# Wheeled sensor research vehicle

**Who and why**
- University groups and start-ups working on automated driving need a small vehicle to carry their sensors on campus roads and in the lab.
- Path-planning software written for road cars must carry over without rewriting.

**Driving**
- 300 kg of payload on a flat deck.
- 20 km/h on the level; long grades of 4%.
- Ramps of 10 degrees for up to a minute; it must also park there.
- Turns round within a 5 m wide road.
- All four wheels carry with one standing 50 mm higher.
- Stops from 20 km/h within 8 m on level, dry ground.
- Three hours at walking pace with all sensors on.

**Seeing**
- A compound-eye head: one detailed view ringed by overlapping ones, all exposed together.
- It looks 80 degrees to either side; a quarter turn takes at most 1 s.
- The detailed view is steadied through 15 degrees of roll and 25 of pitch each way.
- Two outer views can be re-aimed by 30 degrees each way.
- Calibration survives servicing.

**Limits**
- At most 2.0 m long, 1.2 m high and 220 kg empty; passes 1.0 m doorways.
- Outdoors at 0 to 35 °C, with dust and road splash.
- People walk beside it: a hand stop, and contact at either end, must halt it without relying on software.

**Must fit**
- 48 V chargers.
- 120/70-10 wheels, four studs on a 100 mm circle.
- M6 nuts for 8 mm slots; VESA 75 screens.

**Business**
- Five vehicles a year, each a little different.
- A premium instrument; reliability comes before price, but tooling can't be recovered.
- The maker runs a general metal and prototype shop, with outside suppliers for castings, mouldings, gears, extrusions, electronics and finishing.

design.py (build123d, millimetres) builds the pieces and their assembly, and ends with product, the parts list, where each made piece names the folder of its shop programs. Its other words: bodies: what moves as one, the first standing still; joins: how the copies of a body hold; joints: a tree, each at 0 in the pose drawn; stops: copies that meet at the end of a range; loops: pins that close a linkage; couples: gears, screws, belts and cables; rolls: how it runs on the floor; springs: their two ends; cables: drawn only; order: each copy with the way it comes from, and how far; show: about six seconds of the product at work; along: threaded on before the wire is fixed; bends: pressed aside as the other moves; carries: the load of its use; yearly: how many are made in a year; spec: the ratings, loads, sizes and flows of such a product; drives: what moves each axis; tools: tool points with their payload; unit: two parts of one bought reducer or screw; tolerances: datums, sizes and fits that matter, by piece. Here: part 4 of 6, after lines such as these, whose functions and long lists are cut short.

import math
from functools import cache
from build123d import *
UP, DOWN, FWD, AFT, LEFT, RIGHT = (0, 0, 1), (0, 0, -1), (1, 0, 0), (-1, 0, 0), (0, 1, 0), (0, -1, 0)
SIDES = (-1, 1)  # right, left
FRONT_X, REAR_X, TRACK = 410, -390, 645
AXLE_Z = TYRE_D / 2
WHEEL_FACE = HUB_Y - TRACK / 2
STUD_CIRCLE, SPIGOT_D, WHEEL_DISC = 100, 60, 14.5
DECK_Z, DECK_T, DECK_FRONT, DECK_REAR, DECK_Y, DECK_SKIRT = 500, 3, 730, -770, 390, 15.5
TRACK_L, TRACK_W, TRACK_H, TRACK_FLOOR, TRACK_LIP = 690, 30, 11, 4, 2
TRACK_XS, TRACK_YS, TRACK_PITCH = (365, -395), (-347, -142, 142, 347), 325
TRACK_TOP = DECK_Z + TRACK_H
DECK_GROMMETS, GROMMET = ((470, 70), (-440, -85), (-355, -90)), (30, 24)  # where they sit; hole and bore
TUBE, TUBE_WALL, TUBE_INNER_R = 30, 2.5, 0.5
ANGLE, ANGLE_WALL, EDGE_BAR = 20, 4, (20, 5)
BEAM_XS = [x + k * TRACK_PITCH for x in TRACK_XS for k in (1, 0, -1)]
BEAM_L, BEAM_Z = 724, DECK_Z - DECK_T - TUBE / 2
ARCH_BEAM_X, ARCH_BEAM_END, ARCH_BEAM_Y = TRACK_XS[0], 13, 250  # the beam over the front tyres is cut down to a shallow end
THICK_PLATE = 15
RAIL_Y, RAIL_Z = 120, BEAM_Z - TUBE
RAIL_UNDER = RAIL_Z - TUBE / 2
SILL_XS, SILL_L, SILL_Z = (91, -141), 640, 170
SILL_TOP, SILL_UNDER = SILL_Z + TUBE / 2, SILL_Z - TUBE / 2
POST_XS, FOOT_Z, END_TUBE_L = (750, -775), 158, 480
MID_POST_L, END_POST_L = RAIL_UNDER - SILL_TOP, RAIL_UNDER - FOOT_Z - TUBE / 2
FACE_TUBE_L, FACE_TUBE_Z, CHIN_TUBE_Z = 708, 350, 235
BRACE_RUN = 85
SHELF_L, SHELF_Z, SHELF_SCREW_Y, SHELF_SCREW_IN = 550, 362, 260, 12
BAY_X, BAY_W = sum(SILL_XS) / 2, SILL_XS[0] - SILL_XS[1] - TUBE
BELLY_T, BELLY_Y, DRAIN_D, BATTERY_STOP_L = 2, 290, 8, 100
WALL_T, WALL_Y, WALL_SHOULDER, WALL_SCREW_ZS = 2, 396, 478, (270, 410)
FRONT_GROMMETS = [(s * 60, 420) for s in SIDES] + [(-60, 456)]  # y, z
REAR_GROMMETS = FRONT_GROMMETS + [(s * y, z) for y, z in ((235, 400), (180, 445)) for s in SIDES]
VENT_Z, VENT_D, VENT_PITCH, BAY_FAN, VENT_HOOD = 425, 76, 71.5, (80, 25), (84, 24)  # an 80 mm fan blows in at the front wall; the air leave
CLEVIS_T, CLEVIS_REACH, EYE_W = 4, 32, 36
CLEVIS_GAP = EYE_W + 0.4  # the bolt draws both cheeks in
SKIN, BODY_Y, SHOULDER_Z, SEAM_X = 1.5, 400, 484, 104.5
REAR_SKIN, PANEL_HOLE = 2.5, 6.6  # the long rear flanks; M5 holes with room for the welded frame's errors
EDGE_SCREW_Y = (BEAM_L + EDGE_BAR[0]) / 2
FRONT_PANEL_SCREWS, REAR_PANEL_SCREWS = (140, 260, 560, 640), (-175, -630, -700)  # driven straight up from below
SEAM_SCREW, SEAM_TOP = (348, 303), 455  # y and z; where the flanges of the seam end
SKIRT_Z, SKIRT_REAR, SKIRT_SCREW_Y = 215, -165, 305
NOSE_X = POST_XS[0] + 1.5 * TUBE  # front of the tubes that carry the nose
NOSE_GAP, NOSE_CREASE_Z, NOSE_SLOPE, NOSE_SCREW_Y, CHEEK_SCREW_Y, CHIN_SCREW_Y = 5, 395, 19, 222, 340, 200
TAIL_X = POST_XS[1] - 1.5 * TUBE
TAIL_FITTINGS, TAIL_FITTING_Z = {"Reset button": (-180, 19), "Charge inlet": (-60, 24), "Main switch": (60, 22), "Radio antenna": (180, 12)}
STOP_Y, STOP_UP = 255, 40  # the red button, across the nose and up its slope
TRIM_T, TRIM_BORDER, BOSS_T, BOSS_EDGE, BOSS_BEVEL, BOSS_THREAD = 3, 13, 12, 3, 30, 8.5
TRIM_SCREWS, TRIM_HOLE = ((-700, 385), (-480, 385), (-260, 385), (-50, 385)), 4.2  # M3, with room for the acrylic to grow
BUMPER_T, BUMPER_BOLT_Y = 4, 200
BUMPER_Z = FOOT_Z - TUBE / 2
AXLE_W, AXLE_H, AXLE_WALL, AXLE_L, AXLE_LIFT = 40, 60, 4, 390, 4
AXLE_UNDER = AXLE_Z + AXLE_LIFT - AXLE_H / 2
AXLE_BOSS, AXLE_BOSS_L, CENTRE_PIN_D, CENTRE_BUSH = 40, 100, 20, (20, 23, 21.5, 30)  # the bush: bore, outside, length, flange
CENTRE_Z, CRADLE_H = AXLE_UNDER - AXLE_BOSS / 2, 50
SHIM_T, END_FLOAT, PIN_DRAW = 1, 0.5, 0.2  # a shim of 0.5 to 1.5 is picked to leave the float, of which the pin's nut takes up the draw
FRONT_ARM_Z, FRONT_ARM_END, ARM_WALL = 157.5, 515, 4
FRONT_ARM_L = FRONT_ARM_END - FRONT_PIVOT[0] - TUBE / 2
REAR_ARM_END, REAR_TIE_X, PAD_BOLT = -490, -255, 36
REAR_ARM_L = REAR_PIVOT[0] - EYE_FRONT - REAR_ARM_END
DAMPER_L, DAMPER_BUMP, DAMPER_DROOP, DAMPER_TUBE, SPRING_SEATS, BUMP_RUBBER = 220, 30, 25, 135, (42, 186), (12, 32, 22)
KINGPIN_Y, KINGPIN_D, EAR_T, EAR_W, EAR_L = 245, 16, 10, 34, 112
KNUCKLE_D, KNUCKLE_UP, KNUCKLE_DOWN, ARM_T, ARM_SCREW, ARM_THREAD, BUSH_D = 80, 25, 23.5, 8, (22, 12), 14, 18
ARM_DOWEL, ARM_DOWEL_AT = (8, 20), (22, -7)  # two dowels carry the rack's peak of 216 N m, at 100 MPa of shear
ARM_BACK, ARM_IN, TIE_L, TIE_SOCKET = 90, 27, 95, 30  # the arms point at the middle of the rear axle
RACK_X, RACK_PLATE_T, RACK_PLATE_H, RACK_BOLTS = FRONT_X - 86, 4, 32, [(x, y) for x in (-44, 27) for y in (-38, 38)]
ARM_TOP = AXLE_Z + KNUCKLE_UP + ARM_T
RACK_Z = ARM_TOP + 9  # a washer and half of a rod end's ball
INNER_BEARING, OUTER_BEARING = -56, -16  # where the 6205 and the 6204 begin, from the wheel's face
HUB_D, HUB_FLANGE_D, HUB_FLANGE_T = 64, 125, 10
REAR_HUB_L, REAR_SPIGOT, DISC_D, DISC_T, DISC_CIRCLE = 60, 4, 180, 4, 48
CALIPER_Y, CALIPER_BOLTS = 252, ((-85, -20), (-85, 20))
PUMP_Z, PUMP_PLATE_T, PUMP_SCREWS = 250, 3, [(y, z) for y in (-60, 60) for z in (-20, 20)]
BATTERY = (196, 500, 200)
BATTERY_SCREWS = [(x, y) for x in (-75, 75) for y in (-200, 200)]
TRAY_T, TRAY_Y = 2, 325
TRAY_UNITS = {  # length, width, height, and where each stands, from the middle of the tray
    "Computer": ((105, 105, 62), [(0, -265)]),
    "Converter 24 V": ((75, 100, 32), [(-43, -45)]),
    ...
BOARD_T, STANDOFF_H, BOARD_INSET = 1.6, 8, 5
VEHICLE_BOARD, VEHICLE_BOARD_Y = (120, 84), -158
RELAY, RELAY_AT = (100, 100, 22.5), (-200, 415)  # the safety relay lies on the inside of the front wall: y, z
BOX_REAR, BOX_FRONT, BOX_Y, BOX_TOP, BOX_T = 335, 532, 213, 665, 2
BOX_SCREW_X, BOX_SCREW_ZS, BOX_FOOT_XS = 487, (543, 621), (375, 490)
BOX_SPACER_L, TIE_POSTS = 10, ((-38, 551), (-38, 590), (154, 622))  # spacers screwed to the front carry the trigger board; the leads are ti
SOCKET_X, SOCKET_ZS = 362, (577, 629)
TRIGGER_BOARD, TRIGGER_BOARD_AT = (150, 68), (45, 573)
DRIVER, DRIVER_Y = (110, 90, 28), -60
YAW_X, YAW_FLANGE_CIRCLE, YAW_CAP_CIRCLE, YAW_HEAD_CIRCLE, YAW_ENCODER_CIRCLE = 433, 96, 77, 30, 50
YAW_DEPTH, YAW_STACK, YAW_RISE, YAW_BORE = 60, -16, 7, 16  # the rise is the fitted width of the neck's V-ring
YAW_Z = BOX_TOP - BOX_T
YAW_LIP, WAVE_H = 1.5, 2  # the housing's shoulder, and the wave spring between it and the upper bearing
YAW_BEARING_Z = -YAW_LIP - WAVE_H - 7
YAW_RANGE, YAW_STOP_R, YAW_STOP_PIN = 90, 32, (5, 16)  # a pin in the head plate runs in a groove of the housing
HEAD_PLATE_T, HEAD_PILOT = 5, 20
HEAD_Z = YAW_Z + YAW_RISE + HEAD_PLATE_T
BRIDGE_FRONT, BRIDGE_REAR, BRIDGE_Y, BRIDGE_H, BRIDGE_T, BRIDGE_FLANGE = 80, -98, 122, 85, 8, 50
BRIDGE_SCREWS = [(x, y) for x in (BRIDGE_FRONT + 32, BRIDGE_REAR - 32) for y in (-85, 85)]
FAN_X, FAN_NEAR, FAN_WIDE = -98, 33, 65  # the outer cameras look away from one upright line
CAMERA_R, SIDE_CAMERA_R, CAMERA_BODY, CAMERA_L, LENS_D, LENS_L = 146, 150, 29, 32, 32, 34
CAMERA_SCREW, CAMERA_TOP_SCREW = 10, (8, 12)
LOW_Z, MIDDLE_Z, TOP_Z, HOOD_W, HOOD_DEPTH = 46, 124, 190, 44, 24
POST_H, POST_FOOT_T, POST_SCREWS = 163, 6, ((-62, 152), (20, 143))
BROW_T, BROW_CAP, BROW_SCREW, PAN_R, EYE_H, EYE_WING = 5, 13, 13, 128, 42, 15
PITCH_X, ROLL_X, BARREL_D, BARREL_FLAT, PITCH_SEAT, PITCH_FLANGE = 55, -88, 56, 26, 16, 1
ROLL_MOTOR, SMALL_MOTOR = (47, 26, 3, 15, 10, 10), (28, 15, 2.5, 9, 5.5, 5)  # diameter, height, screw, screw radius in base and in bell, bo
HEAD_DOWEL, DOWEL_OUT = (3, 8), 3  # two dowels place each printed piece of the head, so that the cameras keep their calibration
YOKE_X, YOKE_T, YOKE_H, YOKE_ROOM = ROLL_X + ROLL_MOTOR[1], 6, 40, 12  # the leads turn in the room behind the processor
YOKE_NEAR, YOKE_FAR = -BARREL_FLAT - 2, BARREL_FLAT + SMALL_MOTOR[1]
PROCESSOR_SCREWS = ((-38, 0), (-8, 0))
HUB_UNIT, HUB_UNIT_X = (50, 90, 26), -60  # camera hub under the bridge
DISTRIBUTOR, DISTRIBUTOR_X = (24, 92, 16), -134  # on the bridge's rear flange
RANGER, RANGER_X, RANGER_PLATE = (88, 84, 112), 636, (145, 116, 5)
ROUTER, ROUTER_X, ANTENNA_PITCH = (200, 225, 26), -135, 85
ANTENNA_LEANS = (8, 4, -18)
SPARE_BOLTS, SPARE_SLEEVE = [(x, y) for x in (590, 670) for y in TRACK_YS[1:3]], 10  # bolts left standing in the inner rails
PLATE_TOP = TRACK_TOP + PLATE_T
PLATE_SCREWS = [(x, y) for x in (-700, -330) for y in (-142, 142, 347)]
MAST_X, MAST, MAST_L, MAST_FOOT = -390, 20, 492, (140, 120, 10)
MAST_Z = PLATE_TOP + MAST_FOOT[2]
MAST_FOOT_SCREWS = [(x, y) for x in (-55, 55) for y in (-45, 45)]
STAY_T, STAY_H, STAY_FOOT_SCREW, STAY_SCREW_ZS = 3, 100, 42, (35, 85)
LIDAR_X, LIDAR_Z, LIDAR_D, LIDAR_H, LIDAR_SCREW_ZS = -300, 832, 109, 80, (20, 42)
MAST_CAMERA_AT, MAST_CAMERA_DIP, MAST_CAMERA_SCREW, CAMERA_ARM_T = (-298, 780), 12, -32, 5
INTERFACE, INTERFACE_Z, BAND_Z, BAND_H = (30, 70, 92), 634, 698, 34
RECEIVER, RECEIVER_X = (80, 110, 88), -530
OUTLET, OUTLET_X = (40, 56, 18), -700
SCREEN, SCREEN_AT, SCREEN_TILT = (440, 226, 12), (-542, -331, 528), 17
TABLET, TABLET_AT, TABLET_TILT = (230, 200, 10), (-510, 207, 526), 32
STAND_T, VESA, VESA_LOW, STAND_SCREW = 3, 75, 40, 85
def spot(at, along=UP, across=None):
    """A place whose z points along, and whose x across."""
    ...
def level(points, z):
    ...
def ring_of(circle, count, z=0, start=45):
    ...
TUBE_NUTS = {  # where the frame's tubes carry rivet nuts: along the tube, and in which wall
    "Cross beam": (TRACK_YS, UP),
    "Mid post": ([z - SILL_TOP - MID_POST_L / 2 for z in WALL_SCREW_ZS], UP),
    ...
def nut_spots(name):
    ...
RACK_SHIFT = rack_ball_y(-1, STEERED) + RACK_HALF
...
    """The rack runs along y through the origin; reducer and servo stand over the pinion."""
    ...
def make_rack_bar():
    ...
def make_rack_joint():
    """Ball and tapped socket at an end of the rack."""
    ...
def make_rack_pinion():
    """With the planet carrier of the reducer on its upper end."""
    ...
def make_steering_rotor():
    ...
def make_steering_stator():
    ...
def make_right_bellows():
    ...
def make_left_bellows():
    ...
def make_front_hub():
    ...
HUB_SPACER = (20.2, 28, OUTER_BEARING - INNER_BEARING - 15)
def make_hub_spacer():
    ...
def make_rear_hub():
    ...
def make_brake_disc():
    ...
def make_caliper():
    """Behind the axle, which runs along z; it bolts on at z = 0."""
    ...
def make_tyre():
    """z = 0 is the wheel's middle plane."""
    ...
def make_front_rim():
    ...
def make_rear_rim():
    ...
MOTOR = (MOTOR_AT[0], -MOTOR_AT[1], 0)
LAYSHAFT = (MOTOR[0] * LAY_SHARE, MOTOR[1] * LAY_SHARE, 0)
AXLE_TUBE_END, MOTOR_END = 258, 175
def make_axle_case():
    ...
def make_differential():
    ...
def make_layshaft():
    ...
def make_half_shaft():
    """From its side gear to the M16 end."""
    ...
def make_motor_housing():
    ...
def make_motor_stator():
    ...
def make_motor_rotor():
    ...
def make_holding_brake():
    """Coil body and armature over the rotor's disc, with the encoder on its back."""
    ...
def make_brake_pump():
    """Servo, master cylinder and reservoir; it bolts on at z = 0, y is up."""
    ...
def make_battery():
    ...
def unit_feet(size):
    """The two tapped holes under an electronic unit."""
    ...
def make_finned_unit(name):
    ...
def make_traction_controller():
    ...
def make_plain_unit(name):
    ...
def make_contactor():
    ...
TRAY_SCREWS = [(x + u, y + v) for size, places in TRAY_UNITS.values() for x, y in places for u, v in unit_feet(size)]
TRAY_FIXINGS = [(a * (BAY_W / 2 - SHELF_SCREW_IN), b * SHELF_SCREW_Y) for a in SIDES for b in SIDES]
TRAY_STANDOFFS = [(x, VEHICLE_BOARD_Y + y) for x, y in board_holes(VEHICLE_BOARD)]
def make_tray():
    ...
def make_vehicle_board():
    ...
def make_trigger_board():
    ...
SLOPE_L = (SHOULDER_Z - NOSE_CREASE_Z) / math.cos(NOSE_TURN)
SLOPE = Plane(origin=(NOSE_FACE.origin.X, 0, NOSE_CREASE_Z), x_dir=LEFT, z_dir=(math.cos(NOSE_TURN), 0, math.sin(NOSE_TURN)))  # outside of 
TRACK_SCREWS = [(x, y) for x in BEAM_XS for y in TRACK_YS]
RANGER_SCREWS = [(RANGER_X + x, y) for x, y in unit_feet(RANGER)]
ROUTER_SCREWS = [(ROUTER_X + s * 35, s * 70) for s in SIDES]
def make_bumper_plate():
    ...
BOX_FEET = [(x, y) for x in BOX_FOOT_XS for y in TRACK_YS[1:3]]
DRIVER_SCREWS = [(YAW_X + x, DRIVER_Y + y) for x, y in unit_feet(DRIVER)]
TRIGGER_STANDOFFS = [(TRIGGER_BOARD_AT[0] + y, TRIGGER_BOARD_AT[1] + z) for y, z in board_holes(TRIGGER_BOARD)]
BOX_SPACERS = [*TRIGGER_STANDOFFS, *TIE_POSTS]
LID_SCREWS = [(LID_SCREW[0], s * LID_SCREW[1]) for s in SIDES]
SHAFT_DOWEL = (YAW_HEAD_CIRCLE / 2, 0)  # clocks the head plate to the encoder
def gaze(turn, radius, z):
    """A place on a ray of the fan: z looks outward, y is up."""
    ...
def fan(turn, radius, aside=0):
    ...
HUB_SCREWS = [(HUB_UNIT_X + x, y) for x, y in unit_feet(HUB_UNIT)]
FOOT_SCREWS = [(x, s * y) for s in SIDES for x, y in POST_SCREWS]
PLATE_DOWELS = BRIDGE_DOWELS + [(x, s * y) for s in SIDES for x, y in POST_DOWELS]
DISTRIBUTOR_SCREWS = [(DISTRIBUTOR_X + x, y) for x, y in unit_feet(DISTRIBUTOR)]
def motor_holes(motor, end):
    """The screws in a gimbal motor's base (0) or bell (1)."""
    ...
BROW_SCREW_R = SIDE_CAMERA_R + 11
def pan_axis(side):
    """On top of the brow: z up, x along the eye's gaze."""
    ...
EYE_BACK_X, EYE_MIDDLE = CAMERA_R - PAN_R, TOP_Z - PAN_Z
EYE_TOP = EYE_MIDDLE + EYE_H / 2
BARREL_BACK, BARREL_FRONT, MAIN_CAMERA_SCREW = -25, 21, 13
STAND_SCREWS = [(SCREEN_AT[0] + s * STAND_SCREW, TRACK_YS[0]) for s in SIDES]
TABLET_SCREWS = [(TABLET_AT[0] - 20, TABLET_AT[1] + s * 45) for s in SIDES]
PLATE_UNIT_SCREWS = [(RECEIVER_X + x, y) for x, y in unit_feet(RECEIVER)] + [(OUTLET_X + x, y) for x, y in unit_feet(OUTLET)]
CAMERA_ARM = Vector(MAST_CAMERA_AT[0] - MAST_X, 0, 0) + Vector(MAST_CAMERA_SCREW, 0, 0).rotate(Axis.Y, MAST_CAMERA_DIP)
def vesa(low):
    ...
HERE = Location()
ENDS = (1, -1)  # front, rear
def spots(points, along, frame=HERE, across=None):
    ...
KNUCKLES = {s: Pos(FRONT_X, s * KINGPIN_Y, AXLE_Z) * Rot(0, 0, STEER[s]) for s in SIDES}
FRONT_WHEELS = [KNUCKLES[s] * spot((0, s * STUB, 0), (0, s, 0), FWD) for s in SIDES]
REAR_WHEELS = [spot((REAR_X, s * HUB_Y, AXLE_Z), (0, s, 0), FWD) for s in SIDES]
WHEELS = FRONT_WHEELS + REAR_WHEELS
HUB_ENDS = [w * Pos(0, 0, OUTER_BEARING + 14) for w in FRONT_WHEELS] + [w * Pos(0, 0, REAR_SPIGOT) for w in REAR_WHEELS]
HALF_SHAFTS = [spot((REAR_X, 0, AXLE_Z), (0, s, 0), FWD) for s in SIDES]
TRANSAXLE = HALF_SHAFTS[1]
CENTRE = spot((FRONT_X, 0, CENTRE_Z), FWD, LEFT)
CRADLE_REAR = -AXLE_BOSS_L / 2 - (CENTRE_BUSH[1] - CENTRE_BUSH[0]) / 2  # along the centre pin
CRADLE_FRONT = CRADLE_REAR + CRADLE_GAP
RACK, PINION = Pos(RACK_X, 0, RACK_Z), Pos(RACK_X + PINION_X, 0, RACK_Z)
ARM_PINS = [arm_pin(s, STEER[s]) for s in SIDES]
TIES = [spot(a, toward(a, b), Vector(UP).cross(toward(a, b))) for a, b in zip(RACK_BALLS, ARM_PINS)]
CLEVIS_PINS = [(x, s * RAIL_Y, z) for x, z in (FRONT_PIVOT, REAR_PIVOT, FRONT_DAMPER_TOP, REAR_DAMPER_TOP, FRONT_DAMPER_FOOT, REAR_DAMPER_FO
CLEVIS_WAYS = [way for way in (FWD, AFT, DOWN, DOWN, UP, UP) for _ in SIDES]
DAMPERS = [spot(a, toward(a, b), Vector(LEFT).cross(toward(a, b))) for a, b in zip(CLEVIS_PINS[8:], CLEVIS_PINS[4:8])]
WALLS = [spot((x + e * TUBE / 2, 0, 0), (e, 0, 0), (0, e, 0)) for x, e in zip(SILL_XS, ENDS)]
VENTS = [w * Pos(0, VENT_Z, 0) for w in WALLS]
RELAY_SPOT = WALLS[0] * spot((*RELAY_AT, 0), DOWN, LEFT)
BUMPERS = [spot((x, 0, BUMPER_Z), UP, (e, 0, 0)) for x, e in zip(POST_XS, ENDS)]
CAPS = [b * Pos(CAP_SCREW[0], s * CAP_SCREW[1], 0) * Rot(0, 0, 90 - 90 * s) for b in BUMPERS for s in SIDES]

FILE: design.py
PUMP = spot((POST_XS[1] + TUBE / 2, 0, PUMP_Z), FWD, LEFT)
TRAY = Pos(BAY_X, 0, SHELF_Z)
STOP = SLOPE * Pos(STOP_Y, STOP_UP, 0)
TAIL_SPOTS = {name: spot((TAIL_X - SKIN, y, TAIL_FITTING_Z), AFT, LEFT) for name, (y, _) in TAIL_FITTINGS.items()}
BEHIND_SKIN = spot((0, 0, -SKIN), DOWN)
BOX_SOCKETS = [spot((SOCKET_X, -BOX_Y, z), RIGHT) for z in SOCKET_ZS]
YAW, HEAD = Pos(YAW_X, 0, YAW_Z), Pos(YAW_X, 0, HEAD_Z)
YAW_MOTOR = YAW * spot((0, 0, YAW_STACK), DOWN, FWD)
FIXED_GAZES = [HEAD * Location(gaze(*g)) for g in (
    (0, CAMERA_R, LOW_Z), (-FAN_NEAR, CAMERA_R, LOW_Z), (-FAN_WIDE, SIDE_CAMERA_R, MIDDLE_Z), (FAN_NEAR, CAMERA_R, LOW_Z), (FAN_WIDE, SIDE_CAMERA_R, MIDDLE_Z), (0, CAMERA_R, TOP_Z))]
EYES = [HEAD * Location(pan_axis(s)) for s in SIDES]
PAN_MOTORS = [e * Rot(0, 0, 90) for e in EYES]
YOKE = HEAD * Pos(0, 0, MIDDLE_Z)
ROLL, PITCH_MOTOR, BARREL = YOKE * spot((ROLL_X, 0, 0), FWD, LEFT), YOKE * spot((PITCH_X, YOKE_FAR, 0), RIGHT, FWD), YOKE * spot((PITCH_X, 0, 0), FWD, LEFT)
BROW_SCREWS = [fan(s * FAN_WIDE, BROW_SCREW_R, k * BROW_SCREW) for s in SIDES for k in SIDES]
SCREENS = [Pos(*SCREEN_AT) * Rot(90 - SCREEN_TILT, 0, 0), Pos(*TABLET_AT) * Rot(0, 0, -90) * Rot(90 - TABLET_TILT, 0, 0)]
MAST_FIXINGS = [*[(AFT, MAST_Z + z) for z in STAY_SCREW_ZS], *[(FWD, MAST_Z + z) for z in STAY_SCREW_ZS], (FWD, BAND_Z + 6),
                *[(FWD, LIDAR_Z + z) for z in LIDAR_SCREW_ZS], (LEFT, MAST_CAMERA_AT[1])]


def on_mast(fixings, out):
    return [spot(Vector(MAST_X, 0, z) + Vector(way) * (MAST / 2 + out), way, UP) for way, z in fixings]


def outboard(pins, out):
    """On a clevis bolt's line, out from the middle of the clevis toward the flank."""
    return [spot((x, y + math.copysign(1, y) * out, z), (0, math.copysign(1, y * out), 0)) for x, y, z in pins]


PLACES = {
    # frame
    "Top rail": [Pos(sum(POST_XS) / 2, s * RAIL_Y, RAIL_Z) for s in SIDES],
    "Cross beam": spots([(x, 0, BEAM_Z) for x in BEAM_XS if x != ARCH_BEAM_X], UP, across=LEFT),
    "Arch beam": [spot((ARCH_BEAM_X - THICK_PLATE / 2, 0, DECK_Z - DECK_T), FWD, LEFT)],
    "Edge bar": [Pos(0, s * EDGE_SCREW_Y, SHOULDER_Z + EDGE_BAR[1] / 2) for s in SIDES],
    "Mid post": [spot((x, s * RAIL_Y, SILL_TOP + MID_POST_L / 2), (e, 0, 0), UP) for x, e in zip(SILL_XS, ENDS) for s in SIDES],
    "End post": [spot((x, s * RAIL_Y, RAIL_UNDER - END_POST_L / 2), FWD, UP) for x in POST_XS for s in SIDES],
    "Sill": spots([(x, 0, SILL_Z) for x in SILL_XS], UP, across=LEFT),
    "Foot tube": spots([(x, 0, FOOT_Z) for x in POST_XS], UP, across=LEFT),
    "Bumper sleeve": [Pos(x, s * BUMPER_BOLT_Y, BUMPER_Z) for x in POST_XS for s in SIDES],
    "Face tube": [spot((x + e * TUBE, 0, FACE_TUBE_Z), (e, 0, 0), LEFT) for x, e in zip(POST_XS, ENDS)],
    "Chin tube": [spot((POST_XS[0] + TUBE, 0, CHIN_TUBE_Z), FWD, LEFT)],
    "Brace": [spot((x - e * (TUBE + BRACE_RUN) / 2, s * RAIL_Y, RAIL_UNDER - BRACE_RUN / 2), (0, e, 0), (e, 0, -1)) for x, e in zip(POST_XS, ENDS) for s in SIDES],
    "Shelf angle": [spot((BAY_X + e * BAY_W / 2, 0, SHELF_Z - ANGLE_WALL), UP, (0, e, 0)) for e in ENDS],
    "Clevis": [spot(Vector(pin) - Vector(way) * CLEVIS_REACH, way, Vector(LEFT).cross(Vector(way))) for pin, way in zip(CLEVIS_PINS, CLEVIS_WAYS)],
    "Pump plate": [PUMP],
    "Belly plate": [Pos(0, 0, SILL_UNDER - BELLY_T)],
    "Battery stop": [spot((BAY_X, -BATTERY[1] / 2, SILL_UNDER), UP, AFT)],
    "Front wall": WALLS[:1],
    "Rear wall": WALLS[1:],
    "Wall screw": [w * Pos(s * RAIL_Y, z, WALL_T) for w in WALLS for s in SIDES for z in WALL_SCREW_ZS],
    "Wall grommet": [w * Pos(e * y, z, WALL_T) for w, e, holes in zip(WALLS, ENDS, (FRONT_GROMMETS, REAR_GROMMETS)) for y, z in holes],
    "Wall seal": [w * Pos(0, 0, WALL_T) for w in WALLS],
    "Vent hood": [v * Pos(0, 0, WALL_T) for v in VENTS],
    "Fan frame": [VENTS[0] * spot((0, 0, 0), DOWN, FWD)],
    "Fan rotor": [VENTS[0] * spot((0, 0, 0), DOWN, FWD)],
    "Fan screw": spots(level(VENT_SCREWS, -BAY_FAN[1]), DOWN, VENTS[0]),
    "Hood screw": spots(level(VENT_SCREWS, 0), DOWN, VENTS[1]),

    # suspension
    "Arm eye": spots(CLEVIS_PINS[:2], FWD, across=DOWN) + spots(CLEVIS_PINS[2:4], UP, across=AFT),
    "Pivot bush": [spot((x, y - TUBE / 2, z), LEFT) for x, y, z in CLEVIS_PINS[:4]],
    "Pivot sleeve": [spot((x, y - EYE_W / 2, z), LEFT) for x, y, z in CLEVIS_PINS[:4]],
    "Clevis bolt": outboard(CLEVIS_PINS, CLEVIS_GAP / 2 + CLEVIS_T),
    "Clevis nut": outboard(CLEVIS_PINS, -CLEVIS_GAP / 2 - CLEVIS_T),
    "Front arm": [Pos(FRONT_ARM_END - FRONT_ARM_L / 2, s * RAIL_Y, FRONT_ARM_Z) for s in SIDES],
    "Cradle plate": [CENTRE * Pos(0, 0, z) for z in (CRADLE_REAR - THICK_PLATE, CRADLE_FRONT)],
    "Rear arm": [Pos(REAR_ARM_END + REAR_ARM_L / 2, s * RAIL_Y, SILL_Z) for s in SIDES],
    "Pad sleeve": [Pos(REAR_X + k * PAD_BOLT, s * RAIL_Y, SILL_UNDER) for s in SIDES for k in SIDES],
    "Rear tie": [spot((REAR_TIE_X, 0, SILL_Z), UP, LEFT)],
    "Axle beam": [spot((FRONT_X, 0, AXLE_Z + AXLE_LIFT), UP, LEFT)],
    "Axle boss": [Pos(FRONT_X, 0, CENTRE_Z)],
    "Centre bush": [CENTRE * spot((0, 0, e * AXLE_BOSS_L / 2), (0, 0, e)) for e in ENDS],
    "Centre shim": [CENTRE * Pos(0, 0, CRADLE_FRONT - SHIM_T)],
    "Centre pin": [CENTRE * spot((0, 0, CRADLE_FRONT + THICK_PLATE), DOWN)],
    "Centre washer": [CENTRE * spot((0, 0, CRADLE_REAR - THICK_PLATE), DOWN)],
    "Centre nut": [CENTRE * spot((0, 0, CRADLE_REAR - THICK_PLATE - HEAVY_WASHER[12][2]), DOWN)],
    "Kingpin ear": [spot((FRONT_X, s * KINGPIN_Y, AXLE_Z + AXLE_LIFT + z), UP, (0, s, 0)) for s in SIDES for z in (AXLE_H / 2, -AXLE_H / 2 - EAR_T)],
    "Rack plate": [RACK * Pos(0, 0, -22)],
    "Damper body": DAMPERS,
    "Damper rod": DAMPERS,
    "Bump rubber": [d * Pos(0, 0, SPRING_SEATS[1] - 8 - BUMP_RUBBER[2]) for d in DAMPERS],
    "Damper spring": [d * Pos(0, 0, SPRING_SEATS[0]) for d in DAMPERS],
    # steering
    "Knuckle": [KNUCKLES[s] * spot((0, 0, 0), (0, s, 0), (-s, 0, 0)) for s in SIDES],
    "Steering arm": [KNUCKLES[s] * spot((0, 0, KNUCKLE_UP + ARM_T * (s < 0)), (0, 0, s), FWD) for s in SIDES],
    "Arm screw": [KNUCKLES[s] * Pos(k * ARM_SCREW[0], s * ARM_SCREW[1], KNUCKLE_UP + ARM_T) for s in SIDES for k in SIDES],
    "Arm dowel": [KNUCKLES[s] * Pos(k * ARM_DOWEL_AT[0], s * ARM_DOWEL_AT[1], KNUCKLE_UP + ARM_T - ARM_DOWEL[1]) for s in SIDES for k in SIDES],
    "Kingpin bush": [KNUCKLES[s] * at for s in SIDES for at in (Pos(0, 0, KNUCKLE_UP + ARM_T), spot((0, 0, -KNUCKLE_DOWN), DOWN))],
    "Kingpin shim": [Pos(FRONT_X, s * KINGPIN_Y, AXLE_UNDER) for s in SIDES],
    "Kingpin": spots([(FRONT_X, s * KINGPIN_Y, AXLE_Z + AXLE_LIFT + AXLE_H / 2 + EAR_T) for s in SIDES], DOWN, across=LEFT),
    "Kingpin washer": spots([(FRONT_X, s * KINGPIN_Y, AXLE_UNDER - EAR_T) for s in SIDES], DOWN),
    "Kingpin nut": spots([(FRONT_X, s * KINGPIN_Y, AXLE_UNDER - EAR_T - HEAVY_WASHER[10][2]) for s in SIDES], DOWN),
    "Rack housing": [RACK],
    "Rack bar": [RACK * Pos(0, RACK_SHIFT, 0)],
    "Rack pinion": [PINION],
    "Steering rotor": [PINION],
    "Steering stator": [PINION],
    "Rack joint": TIES,
    "Right bellows": [RACK * spot((0, -RACK_BODY, 0), RIGHT)],
    "Left bellows": [RACK * spot((0, RACK_BODY, 0), LEFT)],
    "Rack bolt": spots(level(RACK_BOLTS, -16), UP, RACK),
    "Rack nut": spots(level(RACK_BOLTS, -22 - RACK_PLATE_T), DOWN, RACK),
    "Tie rod": [t * Pos(0, 0, TIE_SOCKET) for t in TIES],
    "Jam nut": [t * Pos(0, 0, TIE_L - 48) for t in TIES],
    "Rod end body": [t * Pos(0, 0, TIE_L) for t in TIES],
    "Rod end ball": [t * Pos(0, 0, TIE_L) for t in TIES],
    "Rod end washer": spots(level([tuple(p) for p in ARM_PINS], ARM_TOP), UP),
    "Rod end bolt": spots(level([tuple(p) for p in ARM_PINS], RACK_Z + 7), UP),
    "Rod end nut": spots(level([tuple(p) for p in ARM_PINS], ARM_TOP - ARM_T), DOWN),
    # hubs and wheels
    "Front hub": FRONT_WHEELS,
    "Inner bearing cone": [w * Pos(0, 0, INNER_BEARING) for w in FRONT_WHEELS],
    "Inner bearing cup": [w * Pos(0, 0, INNER_BEARING) for w in FRONT_WHEELS],
    "Outer bearing cone": [w * Pos(0, 0, OUTER_BEARING) for w in FRONT_WHEELS],
    "Outer bearing cup": [w * Pos(0, 0, OUTER_BEARING) for w in FRONT_WHEELS],
    "Hub spacer": [w * Pos(0, 0, OUTER_BEARING - HUB_SPACER[2]) for w in FRONT_WHEELS],
    "Hub circlip": [w * Pos(0, 0, INNER_BEARING - 2) for w in FRONT_WHEELS],
    "Hub nut": [at * Pos(0, 0, 3) for at in HUB_ENDS],
    "Hub washer": HUB_ENDS,
    "Rear hub": REAR_WHEELS,
    "Hub key": [w * spot((8.5, 0, 30 - REAR_HUB_L), FWD, UP) for w in REAR_WHEELS],
    "Brake disc": [w * Pos(0, 0, -REAR_HUB_L - DISC_T) for w in REAR_WHEELS],
    "Disc screw": [at for w in REAR_WHEELS for at in spots(ring_of(DISC_CIRCLE, 4, -REAR_HUB_L - DISC_T), DOWN, w)],
    "Caliper": [h * Pos(0, 0, CALIPER_Y) for h in HALF_SHAFTS],
    "Caliper screw": [at for h in HALF_SHAFTS for at in spots(level(CALIPER_BOLTS, CALIPER_Y - 8), DOWN, h)],
    "Wheel stud": [at for w in WHEELS for at in spots(ring_of(STUD_CIRCLE, 4, -HUB_FLANGE_T), DOWN, w)],
    "Wheel nut": [at for w in WHEELS for at in spots(ring_of(STUD_CIRCLE, 4, WHEEL_DISC), UP, w)],
    "Front rim": [w * Pos(0, 0, -WHEEL_FACE) for w in FRONT_WHEELS],
    "Rear rim": [w * Pos(0, 0, -WHEEL_FACE) for w in REAR_WHEELS],
    "Tyre": [w * Pos(0, 0, -WHEEL_FACE) for w in WHEELS],
    # rear drive
    "Axle case": [TRANSAXLE],
    "Differential": [TRANSAXLE],
    "Layshaft": [TRANSAXLE * Pos(*LAYSHAFT)],
    "Half shaft": HALF_SHAFTS,
    "Axle bearing": [h * Pos(0, 0, AXLE_TUBE_END - 16) for h in HALF_SHAFTS],
    **{name: [TRANSAXLE * Pos(*MOTOR)] for name in ("Motor housing", "Motor stator", "Motor rotor", "Holding brake")},
    "Pad bolt": spots([(REAR_X + k * PAD_BOLT, s * RAIL_Y, SILL_TOP + 6) for s in SIDES for k in SIDES], UP),
    "Pad nut": spots([(REAR_X + k * PAD_BOLT, s * RAIL_Y, SILL_UNDER) for s in SIDES for k in SIDES], DOWN),
    "Brake pump": [PUMP * Pos(0, 0, PUMP_PLATE_T)],
    "Pump screw": spots(level(PUMP_SCREWS, 0), DOWN, PUMP),
    # electrics
    "Battery": [Pos(BAY_X, 0, SILL_UNDER)],
    "Battery screw": spots(level(BATTERY_SCREWS, SILL_UNDER - BELLY_T), DOWN, Pos(BAY_X, 0, 0)),
    "Tray": [TRAY],
    **{name: [TRAY * Pos(x, y, TRAY_T) for x, y in places] for name, (_, places) in TRAY_UNITS.items()},
    "Unit screw": spots(level(TRAY_SCREWS, 0), DOWN, TRAY),
    "Tray screw": spots(level(TRAY_FIXINGS, TRAY_T), UP, TRAY),
    "Safety relay": [RELAY_SPOT],
    "Relay screw": spots(level(unit_feet(RELAY), -WALL_T), DOWN, RELAY_SPOT),
    "Standoff": spots(level(TRAY_STANDOFFS, 0), UP, TRAY),
    "Vehicle board": [TRAY * Pos(0, VEHICLE_BOARD_Y, STANDOFF_H)],
    "Trigger board": [spot((BOX_FRONT - BOX_T - BOX_SPACER_L, *TRIGGER_BOARD_AT), AFT, RIGHT)],
    "Board screw": spots(level(TRAY_STANDOFFS, STANDOFF_H + BOARD_T), UP, TRAY) + spots([(BOX_FRONT - BOX_T - BOX_SPACER_L - BOARD_T, y, z) for y, z in TRIGGER_STANDOFFS], AFT),
    # bumpers
    **{name: BUMPERS for name in ("Bumper plate", "Bumper hoop", "Safety edge", "Edge carrier")},
    "Edge cap": CAPS,
    "Cap screw": [c * Pos(0, 0, 6) for c in CAPS],
    "Bumper bolt": [b * spot((0, s * BUMPER_BOLT_Y, -BUMPER_T), DOWN) for b in BUMPERS for s in SIDES],
    "Bumper nut": [b * Pos(0, s * BUMPER_BOLT_Y, TUBE) for b in BUMPERS for s in SIDES],
    # body
    **{name: [HERE] for name in ("Right front panel", "Left front panel", "Right rear panel", "Left rear panel", "Nose cover", "Chin", "Tail cover", "Box base", "Box cover")},
    "Side trim": spots([(0, -BODY_Y, 0), (0, BODY_Y + TRIM_T, 0)], RIGHT, across=FWD),
    "Right boss": [spot((0, -BODY_Y - TRIM_T, 0), RIGHT, FWD)],
    "Left boss": [spot((0, BODY_Y + TRIM_T, 0), LEFT, AFT)],
    "Trim screw": [spot((x, s * (BODY_Y - REAR_SKIN), z), (0, -s, 0)) for s in SIDES for x, z in TRIM_SCREWS],
    "Seam nut": spots([(SEAM_X - REAR_SKIN, s * SEAM_SCREW[0], SEAM_SCREW[1]) for s in SIDES], AFT),
    "Seam screw": [WALLS[0] * Pos(s * SEAM_SCREW[0], SEAM_SCREW[1], WALL_T) for s in SIDES],
    "Shoulder screw": spots([(x, s * EDGE_SCREW_Y, SHOULDER_Z - (REAR_SKIN if x in REAR_PANEL_SCREWS else SKIN)) for x in EDGE_SCREWS for s in SIDES], DOWN),
    "Skirt screw": spots([(x, s * SKIRT_SCREW_Y, SILL_UNDER - REAR_SKIN) for s in SIDES for x in SILL_XS], DOWN),
    "Cheek screw": spots([(NOSE_X + SKIN, s * y, z) for y, z in ((CHEEK_SCREW_Y, FACE_TUBE_Z), (CHIN_SCREW_Y, CHIN_TUBE_Z)) for s in SIDES], FWD),
    "Nose spacer": spots([(NOSE_X, s * NOSE_SCREW_Y, FACE_TUBE_Z) for s in SIDES], FWD),
    "Nose screw": spots([(NOSE_X + NOSE_GAP + SKIN, s * NOSE_SCREW_Y, FACE_TUBE_Z) for s in SIDES], FWD),
    "Tail screw": spots([(TAIL_X - SKIN - t, s * y, FACE_TUBE_Z) for y, t in ((NOSE_SCREW_Y, 0), (CHEEK_SCREW_Y, REAR_SKIN)) for s in SIDES], AFT),
    "Nameplate": [SLOPE * Pos(0, SLOPE_L / 2, 0)],
    **{name: [STOP] for name in ("Stop body", "Stop head", "Stop contacts")},
    "Stop nut": [STOP * BEHIND_SKIN],
    **{name: [at] for name, at in TAIL_SPOTS.items()},
    "Switch nut": [TAIL_SPOTS["Main switch"] * BEHIND_SKIN],
    "Inlet nut": [TAIL_SPOTS["Charge inlet"] * BEHIND_SKIN],
    "Inlet cap": [TAIL_SPOTS["Charge inlet"]],
    "Reset plunger": [TAIL_SPOTS["Reset button"]],
    "Reset nut": [TAIL_SPOTS["Reset button"] * BEHIND_SKIN],
    "Antenna nut": [TAIL_SPOTS["Radio antenna"] * BEHIND_SKIN],
    "Socket": BOX_SOCKETS,
    "Socket nut": [at * spot((0, 0, -BOX_T), DOWN) for at in BOX_SOCKETS],
    "Socket cap": BOX_SOCKETS[1:],
    # deck
    "Deck": [Pos(0, 0, DECK_Z)],
    "Deck grommet": spots(level(DECK_GROMMETS, DECK_Z), UP),
    "Slotted rail": [Pos(x, y, DECK_Z) for x in TRACK_XS for y in TRACK_YS],
    "Rail screw": spots(level(TRACK_SCREWS, DECK_Z + TRACK_FLOOR), UP),
    "Track nut": spots(level(BOX_FEET + SPARE_BOLTS + PLATE_SCREWS + STAND_SCREWS, TRACK_TOP - TRACK_LIP), UP, across=FWD),
    "Spare bolt": spots(level(SPARE_BOLTS, TRACK_TOP + SPARE_SLEEVE), UP),
    "Spare sleeve": spots(level(SPARE_BOLTS, TRACK_TOP), UP),
    "Ranger plate": [Pos(RANGER_X, 0, DECK_Z)],
    **{name: [Pos(RANGER_X, 0, DECK_Z + RANGER_PLATE[2])] for name in ("Range camera", "Range window")},
    "Ranger screw": spots(level(RANGER_SCREWS, DECK_Z - DECK_T), DOWN),
    "Router": [Pos(ROUTER_X, 0, DECK_Z)],
    "Antenna": [Pos(ROUTER_X - ROUTER[0] / 2, k * ANTENNA_PITCH, DECK_Z + 16) * Rot(lean, 0, 0) for k, lean in zip((-1, 0, 1), ANTENNA_LEANS)],
    "Router screw": spots(level(ROUTER_SCREWS, DECK_Z - DECK_T), DOWN),
    # black box
    "Box foot screw": spots(level(BOX_FEET, TRACK_TOP + BOX_T), UP),
    "Box nut": [spot((BOX_SCREW_X, s * (BOX_Y - 2 * BOX_T), z), (0, -s, 0)) for s in SIDES for z in BOX_SCREW_ZS] + spots(level(LID_SCREWS, YAW_Z - BOX_T), DOWN),
    "Box screw": [spot((BOX_SCREW_X, s * BOX_Y, z), (0, s, 0)) for s in SIDES for z in BOX_SCREW_ZS] + spots(level(LID_SCREWS, BOX_TOP), UP),
    "Box spacer": spots([(BOX_FRONT - BOX_T, y, z) for y, z in BOX_SPACERS], AFT),
    "Spacer screw": spots([(BOX_FRONT, y, z) for y, z in BOX_SPACERS], FWD),
    "Head driver": [Pos(YAW_X, DRIVER_Y, TRACK_TOP + BOX_T)],
    "Driver screw": spots(level(DRIVER_SCREWS, TRACK_TOP), DOWN),
    "Yaw housing": [YAW],
    "Yaw shaft": [YAW],
    "Yaw cap": [YAW * Pos(0, 0, -YAW_DEPTH)],
    **{name: [YAW_MOTOR] for name in ("Yaw stack", "Yaw windings", "Yaw leads", "Yaw rotor")},
    "Wave spring": [YAW * Pos(0, 0, -YAW_LIP - WAVE_H)],
    **{name: [YAW * Pos(0, 0, YAW_BEARING_Z)] for name in ("Upper yaw cone", "Upper yaw cup", "Upper yaw balls")},
    **{name: [YAW * Pos(0, 0, -YAW_DEPTH - 3)] for name in ("Lower yaw cone", "Lower yaw cup")},
    "Yaw cap screw": spots(ring_of(YAW_CAP_CIRCLE, 4, -YAW_DEPTH - 6), DOWN, YAW),
    "Encoder body": [YAW * Pos(0, 0, -YAW_DEPTH - 14)],
    "Encoder ring": [YAW * Pos(0, 0, -YAW_DEPTH - 15)],
    "Encoder screw": spots(ring_of(YAW_ENCODER_CIRCLE, 2, -YAW_DEPTH - 14, 0), DOWN, YAW),
    "Yaw screw": spots(ring_of(YAW_FLANGE_CIRCLE, 4, BOX_T), UP, YAW),
    "Neck seal": [YAW],
    # head
    **{name: [HEAD] for name in ("Head plate", "Cable bush", "Bridge", "Right post", "Left post", "Brow")},
    "Head screw": spots(ring_of(YAW_HEAD_CIRCLE, 4), UP, HEAD),
    "Yaw stop pin": [HEAD * spot((YAW_STOP_R, 0, 0), DOWN)],
    "Shaft dowel": [YAW * spot((*SHAFT_DOWEL, YAW_RISE + DOWEL_OUT), DOWN)],
    "Plate dowel": spots(level(PLATE_DOWELS, DOWEL_OUT), DOWN, HEAD),
    "Post dowel": spots(level([fan(s * FAN_WIDE, BROW_SCREW_R) for s in SIDES], POST_H + DOWEL_OUT), DOWN, HEAD),
    "Camera hub": [HEAD * Pos(HUB_UNIT_X, 0, 0)],
    "Camera hub screw": spots(level(HUB_SCREWS, -HEAD_PLATE_T), DOWN, HEAD),
    "Bus distributor": [HEAD * Pos(DISTRIBUTOR_X, 0, BRIDGE_T)],
    "Distributor screw": spots(level(DISTRIBUTOR_SCREWS, -HEAD_PLATE_T), DOWN, HEAD),
    "Bridge screw": spots(level(BRIDGE_SCREWS, BRIDGE_T), UP, HEAD),
    "Post screw": spots(level(FOOT_SCREWS, POST_FOOT_T), UP, HEAD),
    "Post insert": spots(level(BROW_SCREWS, POST_H), UP, HEAD),
    "Brow screw": spots(level(BROW_SCREWS, POST_H + 6), UP, HEAD),
    "Camera": FIXED_GAZES + [HEAD * Location(gaze(s * FAN_NEAR, CAMERA_R, TOP_Z)) for s in SIDES],
    "Camera screw": [g * spot((s * CAMERA_SCREW, 0, -4), DOWN) for g in FIXED_GAZES for s in SIDES] + [BARREL * spot((s * MAIN_CAMERA_SCREW, 0, BARREL_BACK), DOWN) for s in SIDES],
    "Right eye shell": EYES[:1],
    "Left eye shell": EYES[1:],
    "Eye camera screw": [e * Pos(EYE_BACK_X + CAMERA_TOP_SCREW[1], s * CAMERA_TOP_SCREW[0], EYE_TOP - 2.5) for e in EYES for s in SIDES],
    "Gimbal stator": PAN_MOTORS + [PITCH_MOTOR],
    "Gimbal bell": PAN_MOTORS + [PITCH_MOTOR],
    "Stator screw": [at for m in PAN_MOTORS + [PITCH_MOTOR] for at in spots(level(motor_holes(SMALL_MOTOR, 0), -BROW_T), DOWN, m)],
    "Pan screw": [at for m in PAN_MOTORS for at in spots(level(motor_holes(SMALL_MOTOR, 1), SMALL_MOTOR[1] + 5), UP, m)],
    "Pitch screw": spots(level(motor_holes(SMALL_MOTOR, 1), SMALL_MOTOR[1] + 2.8), UP, PITCH_MOTOR),
    "Roll stator": [ROLL],
    "Roll bell": [ROLL],
    "Roll screw": spots(level(motor_holes(ROLL_MOTOR, 0), -BRIDGE_T), DOWN, ROLL),
    "Yoke screw": spots(level(motor_holes(ROLL_MOTOR, 1), ROLL_MOTOR[1] + YOKE_T), UP, ROLL),
    "Yoke": [YOKE],
    "Eye processor": [YOKE],
    "Processor screw": spots([(x, YOKE_NEAR - YOKE_T, z) for x, z in PROCESSOR_SCREWS], RIGHT, YOKE),
    "Barrel": [BARREL],
    "Main camera": [BARREL],
    "Bezel": [BARREL * Pos(0, 0, BARREL_FRONT)],
    **{name: [YOKE * spot((PITCH_X, -BARREL_FLAT - PITCH_FLANGE, 0), LEFT)] for name in ("Pitch cone", "Pitch cup")},
    "Pivot cap": [YOKE * spot((PITCH_X, YOKE_NEAR - YOKE_T, 0), LEFT)],
    # mast and screens
    "Equipment plate": [Pos(0, 0, TRACK_TOP)],
    "Plate screw": spots(level(PLATE_SCREWS, PLATE_TOP), UP),
    "Stand screw": spots(level(STAND_SCREWS, PLATE_TOP + STAND_T), UP),
    "Mast foot": [Pos(MAST_X, 0, PLATE_TOP)],
    "Mast foot screw": spots(level(MAST_FOOT_SCREWS, TRACK_TOP), DOWN, Pos(MAST_X, 0, 0)),
    "Mast": [Pos(MAST_X, 0, MAST_Z)],
    "Mast core screw": [spot((MAST_X, 0, PLATE_TOP), DOWN)],
    "Mast cap": [Pos(MAST_X, 0, MAST_Z + MAST_L)],
    "Mast stay": [spot((MAST_X + s * MAST / 2, 0, MAST_Z), UP, (s, 0, 0)) for s in SIDES],
    "Stay screw": spots([(MAST_X + s * STAY_FOOT_SCREW, 0, MAST_Z + STAY_T) for s in SIDES], UP),
    "Mast nut": on_mast(MAST_FIXINGS, -1.8),
    "Mast screw": on_mast(MAST_FIXINGS[:-1], STAY_T),
    "Camera arm screw": on_mast(MAST_FIXINGS[-1:], CAMERA_ARM_T) + [spot(Vector(MAST_X, MAST / 2 + CAMERA_ARM_T, MAST_CAMERA_AT[1]) + CAMERA_ARM, LEFT)],
    "Camera arm": [spot((MAST_X, MAST / 2 + CAMERA_ARM_T, MAST_CAMERA_AT[1]), RIGHT, FWD)],
    "Mast camera": [Pos(MAST_CAMERA_AT[0], MAST / 2, MAST_CAMERA_AT[1]) * Rot(0, MAST_CAMERA_DIP, 0)],
    "Box band": [Pos(MAST_X, 0, BAND_Z)],
    "Interface box": [Pos(MAST_X - MAST / 2 - 0.5, 0, INTERFACE_Z)],
    "Band screw": spots([(MAST_X - MAST / 2 - 3.5 - INTERFACE[0], s * 20, BAND_Z) for s in SIDES], AFT),
    "Lidar bracket": [Pos(MAST_X + MAST / 2, 0, LIDAR_Z - STAY_T)],
    **{name: [Pos(LIDAR_X, 0, LIDAR_Z)] for name in ("Lidar base", "Lidar window", "Lidar cap")},
    "Lidar screw": [spot((LIDAR_X, 0, LIDAR_Z - STAY_T), DOWN)],
    **{name: [Pos(RECEIVER_X, 0, PLATE_TOP)] for name in ("Navigation receiver", "Receiver dome")},
    "Power outlet": [Pos(OUTLET_X, 0, PLATE_TOP)],
    "Plate unit screw": spots(level(PLATE_UNIT_SCREWS, TRACK_TOP), DOWN),
    "Screen stand": [Pos(*SCREEN_AT[:2], PLATE_TOP)],
    "Tablet stand": [Pos(*TABLET_AT[:2], PLATE_TOP) * Rot(0, 0, -90)],
    **{name: SCREENS[:1] for name in ("Screen case", "Screen glass")},
    **{name: SCREENS[1:] for name in ("Tablet case", "Tablet glass")},
    "VESA screw": [at for frame, size in zip(SCREENS, (SCREEN, TABLET)) for at in spots(level(vesa(VESA_LOW), -size[2] - STAND_T), DOWN, frame)],
    "Tablet screw": spots(level(TABLET_SCREWS, PLATE_TOP + STAND_T), UP),
    "Tablet nut": spots(level(TABLET_SCREWS, TRACK_TOP), DOWN),
}
RIVET_SEATS = [(f"{name}-{k + 1}", tube * at) for name in TUBE_NUTS for k, tube in enumerate(PLACES[name]) for at in nut_spots(name)]
PLACES["Rivet nut"] = [at for _, at in RIVET_SEATS]

if __name__ == "__main__":
    assembly = Compound(children=[
        *[at * make_top_rail() for at in PLACES["Top rail"]],  # Top rail
        *[at * make_cross_beam() for at in PLACES["Cross beam"]],  # Cross beam
        *[at * make_arch_beam() for at in PLACES["Arch beam"]],  # Arch beam
        *[at * make_edge_bar() for at in PLACES["Edge bar"]],  # Edge bar
        *[at * make_mid_post() for at in PLACES["Mid post"]],  # Mid post
        *[at * make_end_post() for at in PLACES["End post"]],  # End post
        *[at * make_sill() for at in PLACES["Sill"]],  # Sill
        *[at * make_foot_tube() for at in PLACES["Foot tube"]],  # Foot tube
        *[at * make_bumper_sleeve() for at in PLACES["Bumper sleeve"]],  # Bumper sleeve
        *[at * make_face_tube() for at in PLACES["Face tube"]],  # Face tube
        *[at * make_chin_tube() for at in PLACES["Chin tube"]],  # Chin tube
        *[at * make_brace() for at in PLACES["Brace"]],  # Brace
        *[at * make_shelf_angle() for at in PLACES["Shelf angle"]],  # Shelf angle
        *[at * make_clevis() for at in PLACES["Clevis"]],  # Clevis
        *[at * make_pump_plate() for at in PLACES["Pump plate"]],  # Pump plate
        *[at * make_rivet_nut() for at in PLACES["Rivet nut"]],  # Rivet nut
        *[at * make_belly_plate() for at in PLACES["Belly plate"]],  # Belly plate
        *[at * make_battery_stop() for at in PLACES["Battery stop"]],  # Battery stop
        *[at * make_front_wall() for at in PLACES["Front wall"]],  # Front wall
        *[at * make_rear_wall() for at in PLACES["Rear wall"]],  # Rear wall
        *[at * make_button_screw(5, 12) for at in PLACES["Wall screw"]],  # Wall screw
        *[at * make_grommet(WALL_T) for at in PLACES["Wall grommet"]],  # Wall grommet
        *[at * make_wall_seal() for at in PLACES["Wall seal"]],  # Wall seal
        *[at * make_vent_hood() for at in PLACES["Vent hood"]],  # Vent hood
        *[at * make_fan_frame() for at in PLACES["Fan frame"]],  # Fan frame

        *[at * make_fan_rotor() for at in PLACES["Fan rotor"]],  # Fan rotor
        *[at * make_cap_screw(4, 35) for at in PLACES["Fan screw"]],  # Fan screw
        *[at * make_button_screw(4, 10) for at in PLACES["Hood screw"]],  # Hood screw
        *[at * make_arm_eye() for at in PLACES["Arm eye"]],  # Arm eye
        *[at * make_pivot_bush() for at in PLACES["Pivot bush"]],  # Pivot bush
        *[at * make_pivot_sleeve() for at in PLACES["Pivot sleeve"]],  # Pivot sleeve
        *[at * make_cap_screw(10, 60) for at in PLACES["Clevis bolt"]],  # Clevis bolt
        *[at * make_lock_nut(10) for at in PLACES["Clevis nut"]],  # Clevis nut
        *[at * make_front_arm() for at in PLACES["Front arm"]],  # Front arm
        *[at * make_cradle_plate() for at in PLACES["Cradle plate"]],  # Cradle plate
        *[at * make_rear_arm() for at in PLACES["Rear arm"]],  # Rear arm
        *[at * make_pad_sleeve() for at in PLACES["Pad sleeve"]],  # Pad sleeve
        *[at * make_rear_tie() for at in PLACES["Rear tie"]],  # Rear tie
        *[at * make_axle_beam() for at in PLACES["Axle beam"]],  # Axle beam
        *[at * make_axle_boss() for at in PLACES["Axle boss"]],  # Axle boss
        *[at * make_flanged_bush(*CENTRE_BUSH) for at in PLACES["Centre bush"]],  # Centre bush
        *[at * make_sleeve(CENTRE_PIN_D + 0.1, 28, SHIM_T) for at in PLACES["Centre shim"]],  # Centre shim
        *[at * make_centre_pin() for at in PLACES["Centre pin"]],  # Centre pin
        *[at * make_sleeve(*HEAVY_WASHER[12]) for at in PLACES["Centre washer"]],  # Centre washer
        *[at * make_lock_nut(12) for at in PLACES["Centre nut"]],  # Centre nut
        *[at * make_kingpin_ear() for at in PLACES["Kingpin ear"]],  # Kingpin ear
        *[at * make_rack_plate() for at in PLACES["Rack plate"]],  # Rack plate
        *[at * make_damper_body() for at in PLACES["Damper body"]],  # Damper body
        *[at * make_damper_rod() for at in PLACES["Damper rod"]],  # Damper rod
        *[at * make_sleeve(*BUMP_RUBBER) for at in PLACES["Bump rubber"]],  # Bump rubber
        *[at * make_damper_spring() for at in PLACES["Damper spring"]],  # Damper spring
        *[at * make_knuckle() for at in PLACES["Knuckle"]],  # Knuckle
        *[at * make_steering_arm() for at in PLACES["Steering arm"]],  # Steering arm
        *[at * make_cap_screw(6, 20) for at in PLACES["Arm screw"]],  # Arm screw
        *[at * make_dowel(*ARM_DOWEL) for at in PLACES["Arm dowel"]],  # Arm dowel
        *[at * make_flanged_bush(KINGPIN_D, BUSH_D, 17, 24) for at in PLACES["Kingpin bush"]],  # Kingpin bush
        *[at * make_sleeve(KINGPIN_D + 0.1, 22, SHIM_T) for at in PLACES["Kingpin shim"]],  # Kingpin shim
        *[at * make_kingpin() for at in PLACES["Kingpin"]],  # Kingpin
        *[at * make_sleeve(*HEAVY_WASHER[10]) for at in PLACES["Kingpin washer"]],  # Kingpin washer
        *[at * make_lock_nut(10) for at in PLACES["Kingpin nut"]],  # Kingpin nut
        *[at * make_rack_housing() for at in PLACES["Rack housing"]],  # Rack housing
        *[at * make_rack_bar() for at in PLACES["Rack bar"]],  # Rack bar
        *[at * make_rack_pinion() for at in PLACES["Rack pinion"]],  # Rack pinion
        *[at * make_steering_rotor() for at in PLACES["Steering rotor"]],  # Steering rotor
        *[at * make_steering_stator() for at in PLACES["Steering stator"]],  # Steering stator
        *[at * make_rack_joint() for at in PLACES["Rack joint"]],  # Rack joint
        *[at * make_right_bellows() for at in PLACES["Right bellows"]],  # Right bellows
        *[at * make_left_bellows() for at in PLACES["Left bellows"]],  # Left bellows
        *[at * make_cap_screw(8, 25) for at in PLACES["Rack bolt"]],  # Rack bolt
        *[at * make_lock_nut(8) for at in PLACES["Rack nut"]],  # Rack nut
        *[at * make_tie_rod() for at in PLACES["Tie rod"]],  # Tie rod
        *[at * make_jam_nut() for at in PLACES["Jam nut"]],  # Jam nut
        *[at * make_rod_end_body() for at in PLACES["Rod end body"]],  # Rod end body
        *[at * make_rod_end_ball() for at in PLACES["Rod end ball"]],  # Rod end ball
        *[at * make_sleeve(10.5, 20, 2) for at in PLACES["Rod end washer"]],  # Rod end washer
        *[at * make_cap_screw(10, 40) for at in PLACES["Rod end bolt"]],  # Rod end bolt
        *[at * make_lock_nut(10) for at in PLACES["Rod end nut"]],  # Rod end nut
        *[at * make_front_hub() for at in PLACES["Front hub"]],  # Front hub
        *[at * make_inner_ring("6205") for at in PLACES["Inner bearing cone"]],  # Inner bearing cone
        *[at * make_outer_ring("6205") for at in PLACES["Inner bearing cup"]],  # Inner bearing cup
        *[at * make_inner_ring("6204") for at in PLACES["Outer bearing cone"]],  # Outer bearing cone
        *[at * make_outer_ring("6204") for at in PLACES["Outer bearing cup"]],  # Outer bearing cup
        *[at * make_hub_spacer() for at in PLACES["Hub spacer"]],  # Hub spacer
        *[at * make_circlip() for at in PLACES["Hub circlip"]],  # Hub circlip
        *[at * make_lock_nut(16) for at in PLACES["Hub nut"]],  # Hub nut
        *[at * make_sleeve(17, 30, 3) for at in PLACES["Hub washer"]],  # Hub washer
        *[at * make_rear_hub() for at in PLACES["Rear hub"]],  # Rear hub
        *[at * make_parallel_key() for at in PLACES["Hub key"]],  # Hub key
        *[at * make_brake_disc() for at in PLACES["Brake disc"]],  # Brake disc
        *[at * make_button_screw(6, 16) for at in PLACES["Disc screw"]],  # Disc screw
        *[at * make_caliper() for at in PLACES["Caliper"]],  # Caliper
        *[at * make_cap_screw(8, 20) for at in PLACES["Caliper screw"]],  # Caliper screw
        *[at * make_wheel_stud() for at in PLACES["Wheel stud"]],  # Wheel stud
        *[at * make_wheel_nut() for at in PLACES["Wheel nut"]],  # Wheel nut
        *[at * make_front_rim() for at in PLACES["Front rim"]],  # Front rim
        *[at * make_rear_rim() for at in PLACES["Rear rim"]],  # Rear rim
        *[at * make_tyre() for at in PLACES["Tyre"]],  # Tyre
        *[at * make_axle_case() for at in PLACES["Axle case"]],  # Axle case
        *[at * make_differential() for at in PLACES["Differential"]],  # Differential
        *[at * make_layshaft() for at in PLACES["Layshaft"]],  # Layshaft
        *[at * make_half_shaft() for at in PLACES["Half shaft"]],  # Half shaft
        *[at * make_sleeve(30.1, 55, 13) for at in PLACES["Axle bearing"]],  # Axle bearing
        *[at * make_motor_housing() for at in PLACES["Motor housing"]],  # Motor housing
        *[at * make_motor_stator() for at in PLACES["Motor stator"]],  # Motor stator
        *[at * make_motor_rotor() for at in PLACES["Motor rotor"]],  # Motor rotor
        *[at * make_holding_brake() for at in PLACES["Holding brake"]],  # Holding brake
        *[at * make_cap_screw(10, 50) for at in PLACES["Pad bolt"]],  # Pad bolt
        *[at * make_lock_nut(10) for at in PLACES["Pad nut"]],  # Pad nut
        *[at * make_brake_pump() for at in PLACES["Brake pump"]],  # Brake pump
        *[at * make_cap_screw(6, 12) for at in PLACES["Pump screw"]],  # Pump screw
        *[at * make_battery() for at in PLACES["Battery"]],  # Battery
        *[at * make_button_screw(6, 12) for at in PLACES["Battery screw"]],  # Battery screw
        *[at * make_tray() for at in PLACES["Tray"]],  # Tray
        *[at * make_finned_unit("Computer") for at in PLACES["Computer"]],  # Computer
        *[at * make_finned_unit("Converter 24 V") for at in PLACES["Converter 24 V"]],  # Converter 24 V
        *[at * make_finned_unit("Converter 12 V") for at in PLACES["Converter 12 V"]],  # Converter 12 V
        *[at * make_contactor() for at in PLACES["Contactor"]],  # Contactor
        *[at * make_plain_unit("Fuse holder") for at in PLACES["Fuse holder"]],  # Fuse holder
        *[at * make_plain_unit("Fuse block") for at in PLACES["Fuse block"]],  # Fuse block
        *[at * make_plain_unit("Radio receiver") for at in PLACES["Radio receiver"]],  # Radio receiver
        *[at * make_traction_controller() for at in PLACES["Traction controller"]],  # Traction controller
        *[at * make_button_screw(4, 10) for at in PLACES["Unit screw"]],  # Unit screw
        *[at * make_button_screw(4, 6) for at in PLACES["Tray screw"]],  # Tray screw
        *[at * make_plain_unit("Safety relay") for at in PLACES["Safety relay"]],  # Safety relay
        *[at * make_button_screw(4, 10) for at in PLACES["Relay screw"]],  # Relay screw
        *[at * make_sleeve(3, 4.2, STANDOFF_H) for at in PLACES["Standoff"]],  # Standoff
        *[at * make_vehicle_board() for at in PLACES["Vehicle board"]],  # Vehicle board
        *[at * make_trigger_board() for at in PLACES["Trigger board"]],  # Trigger board
        *[at * make_button_screw(3, 6) for at in PLACES["Board screw"]],  # Board screw
        *[at * make_bumper_plate() for at in PLACES["Bumper plate"]],  # Bumper plate
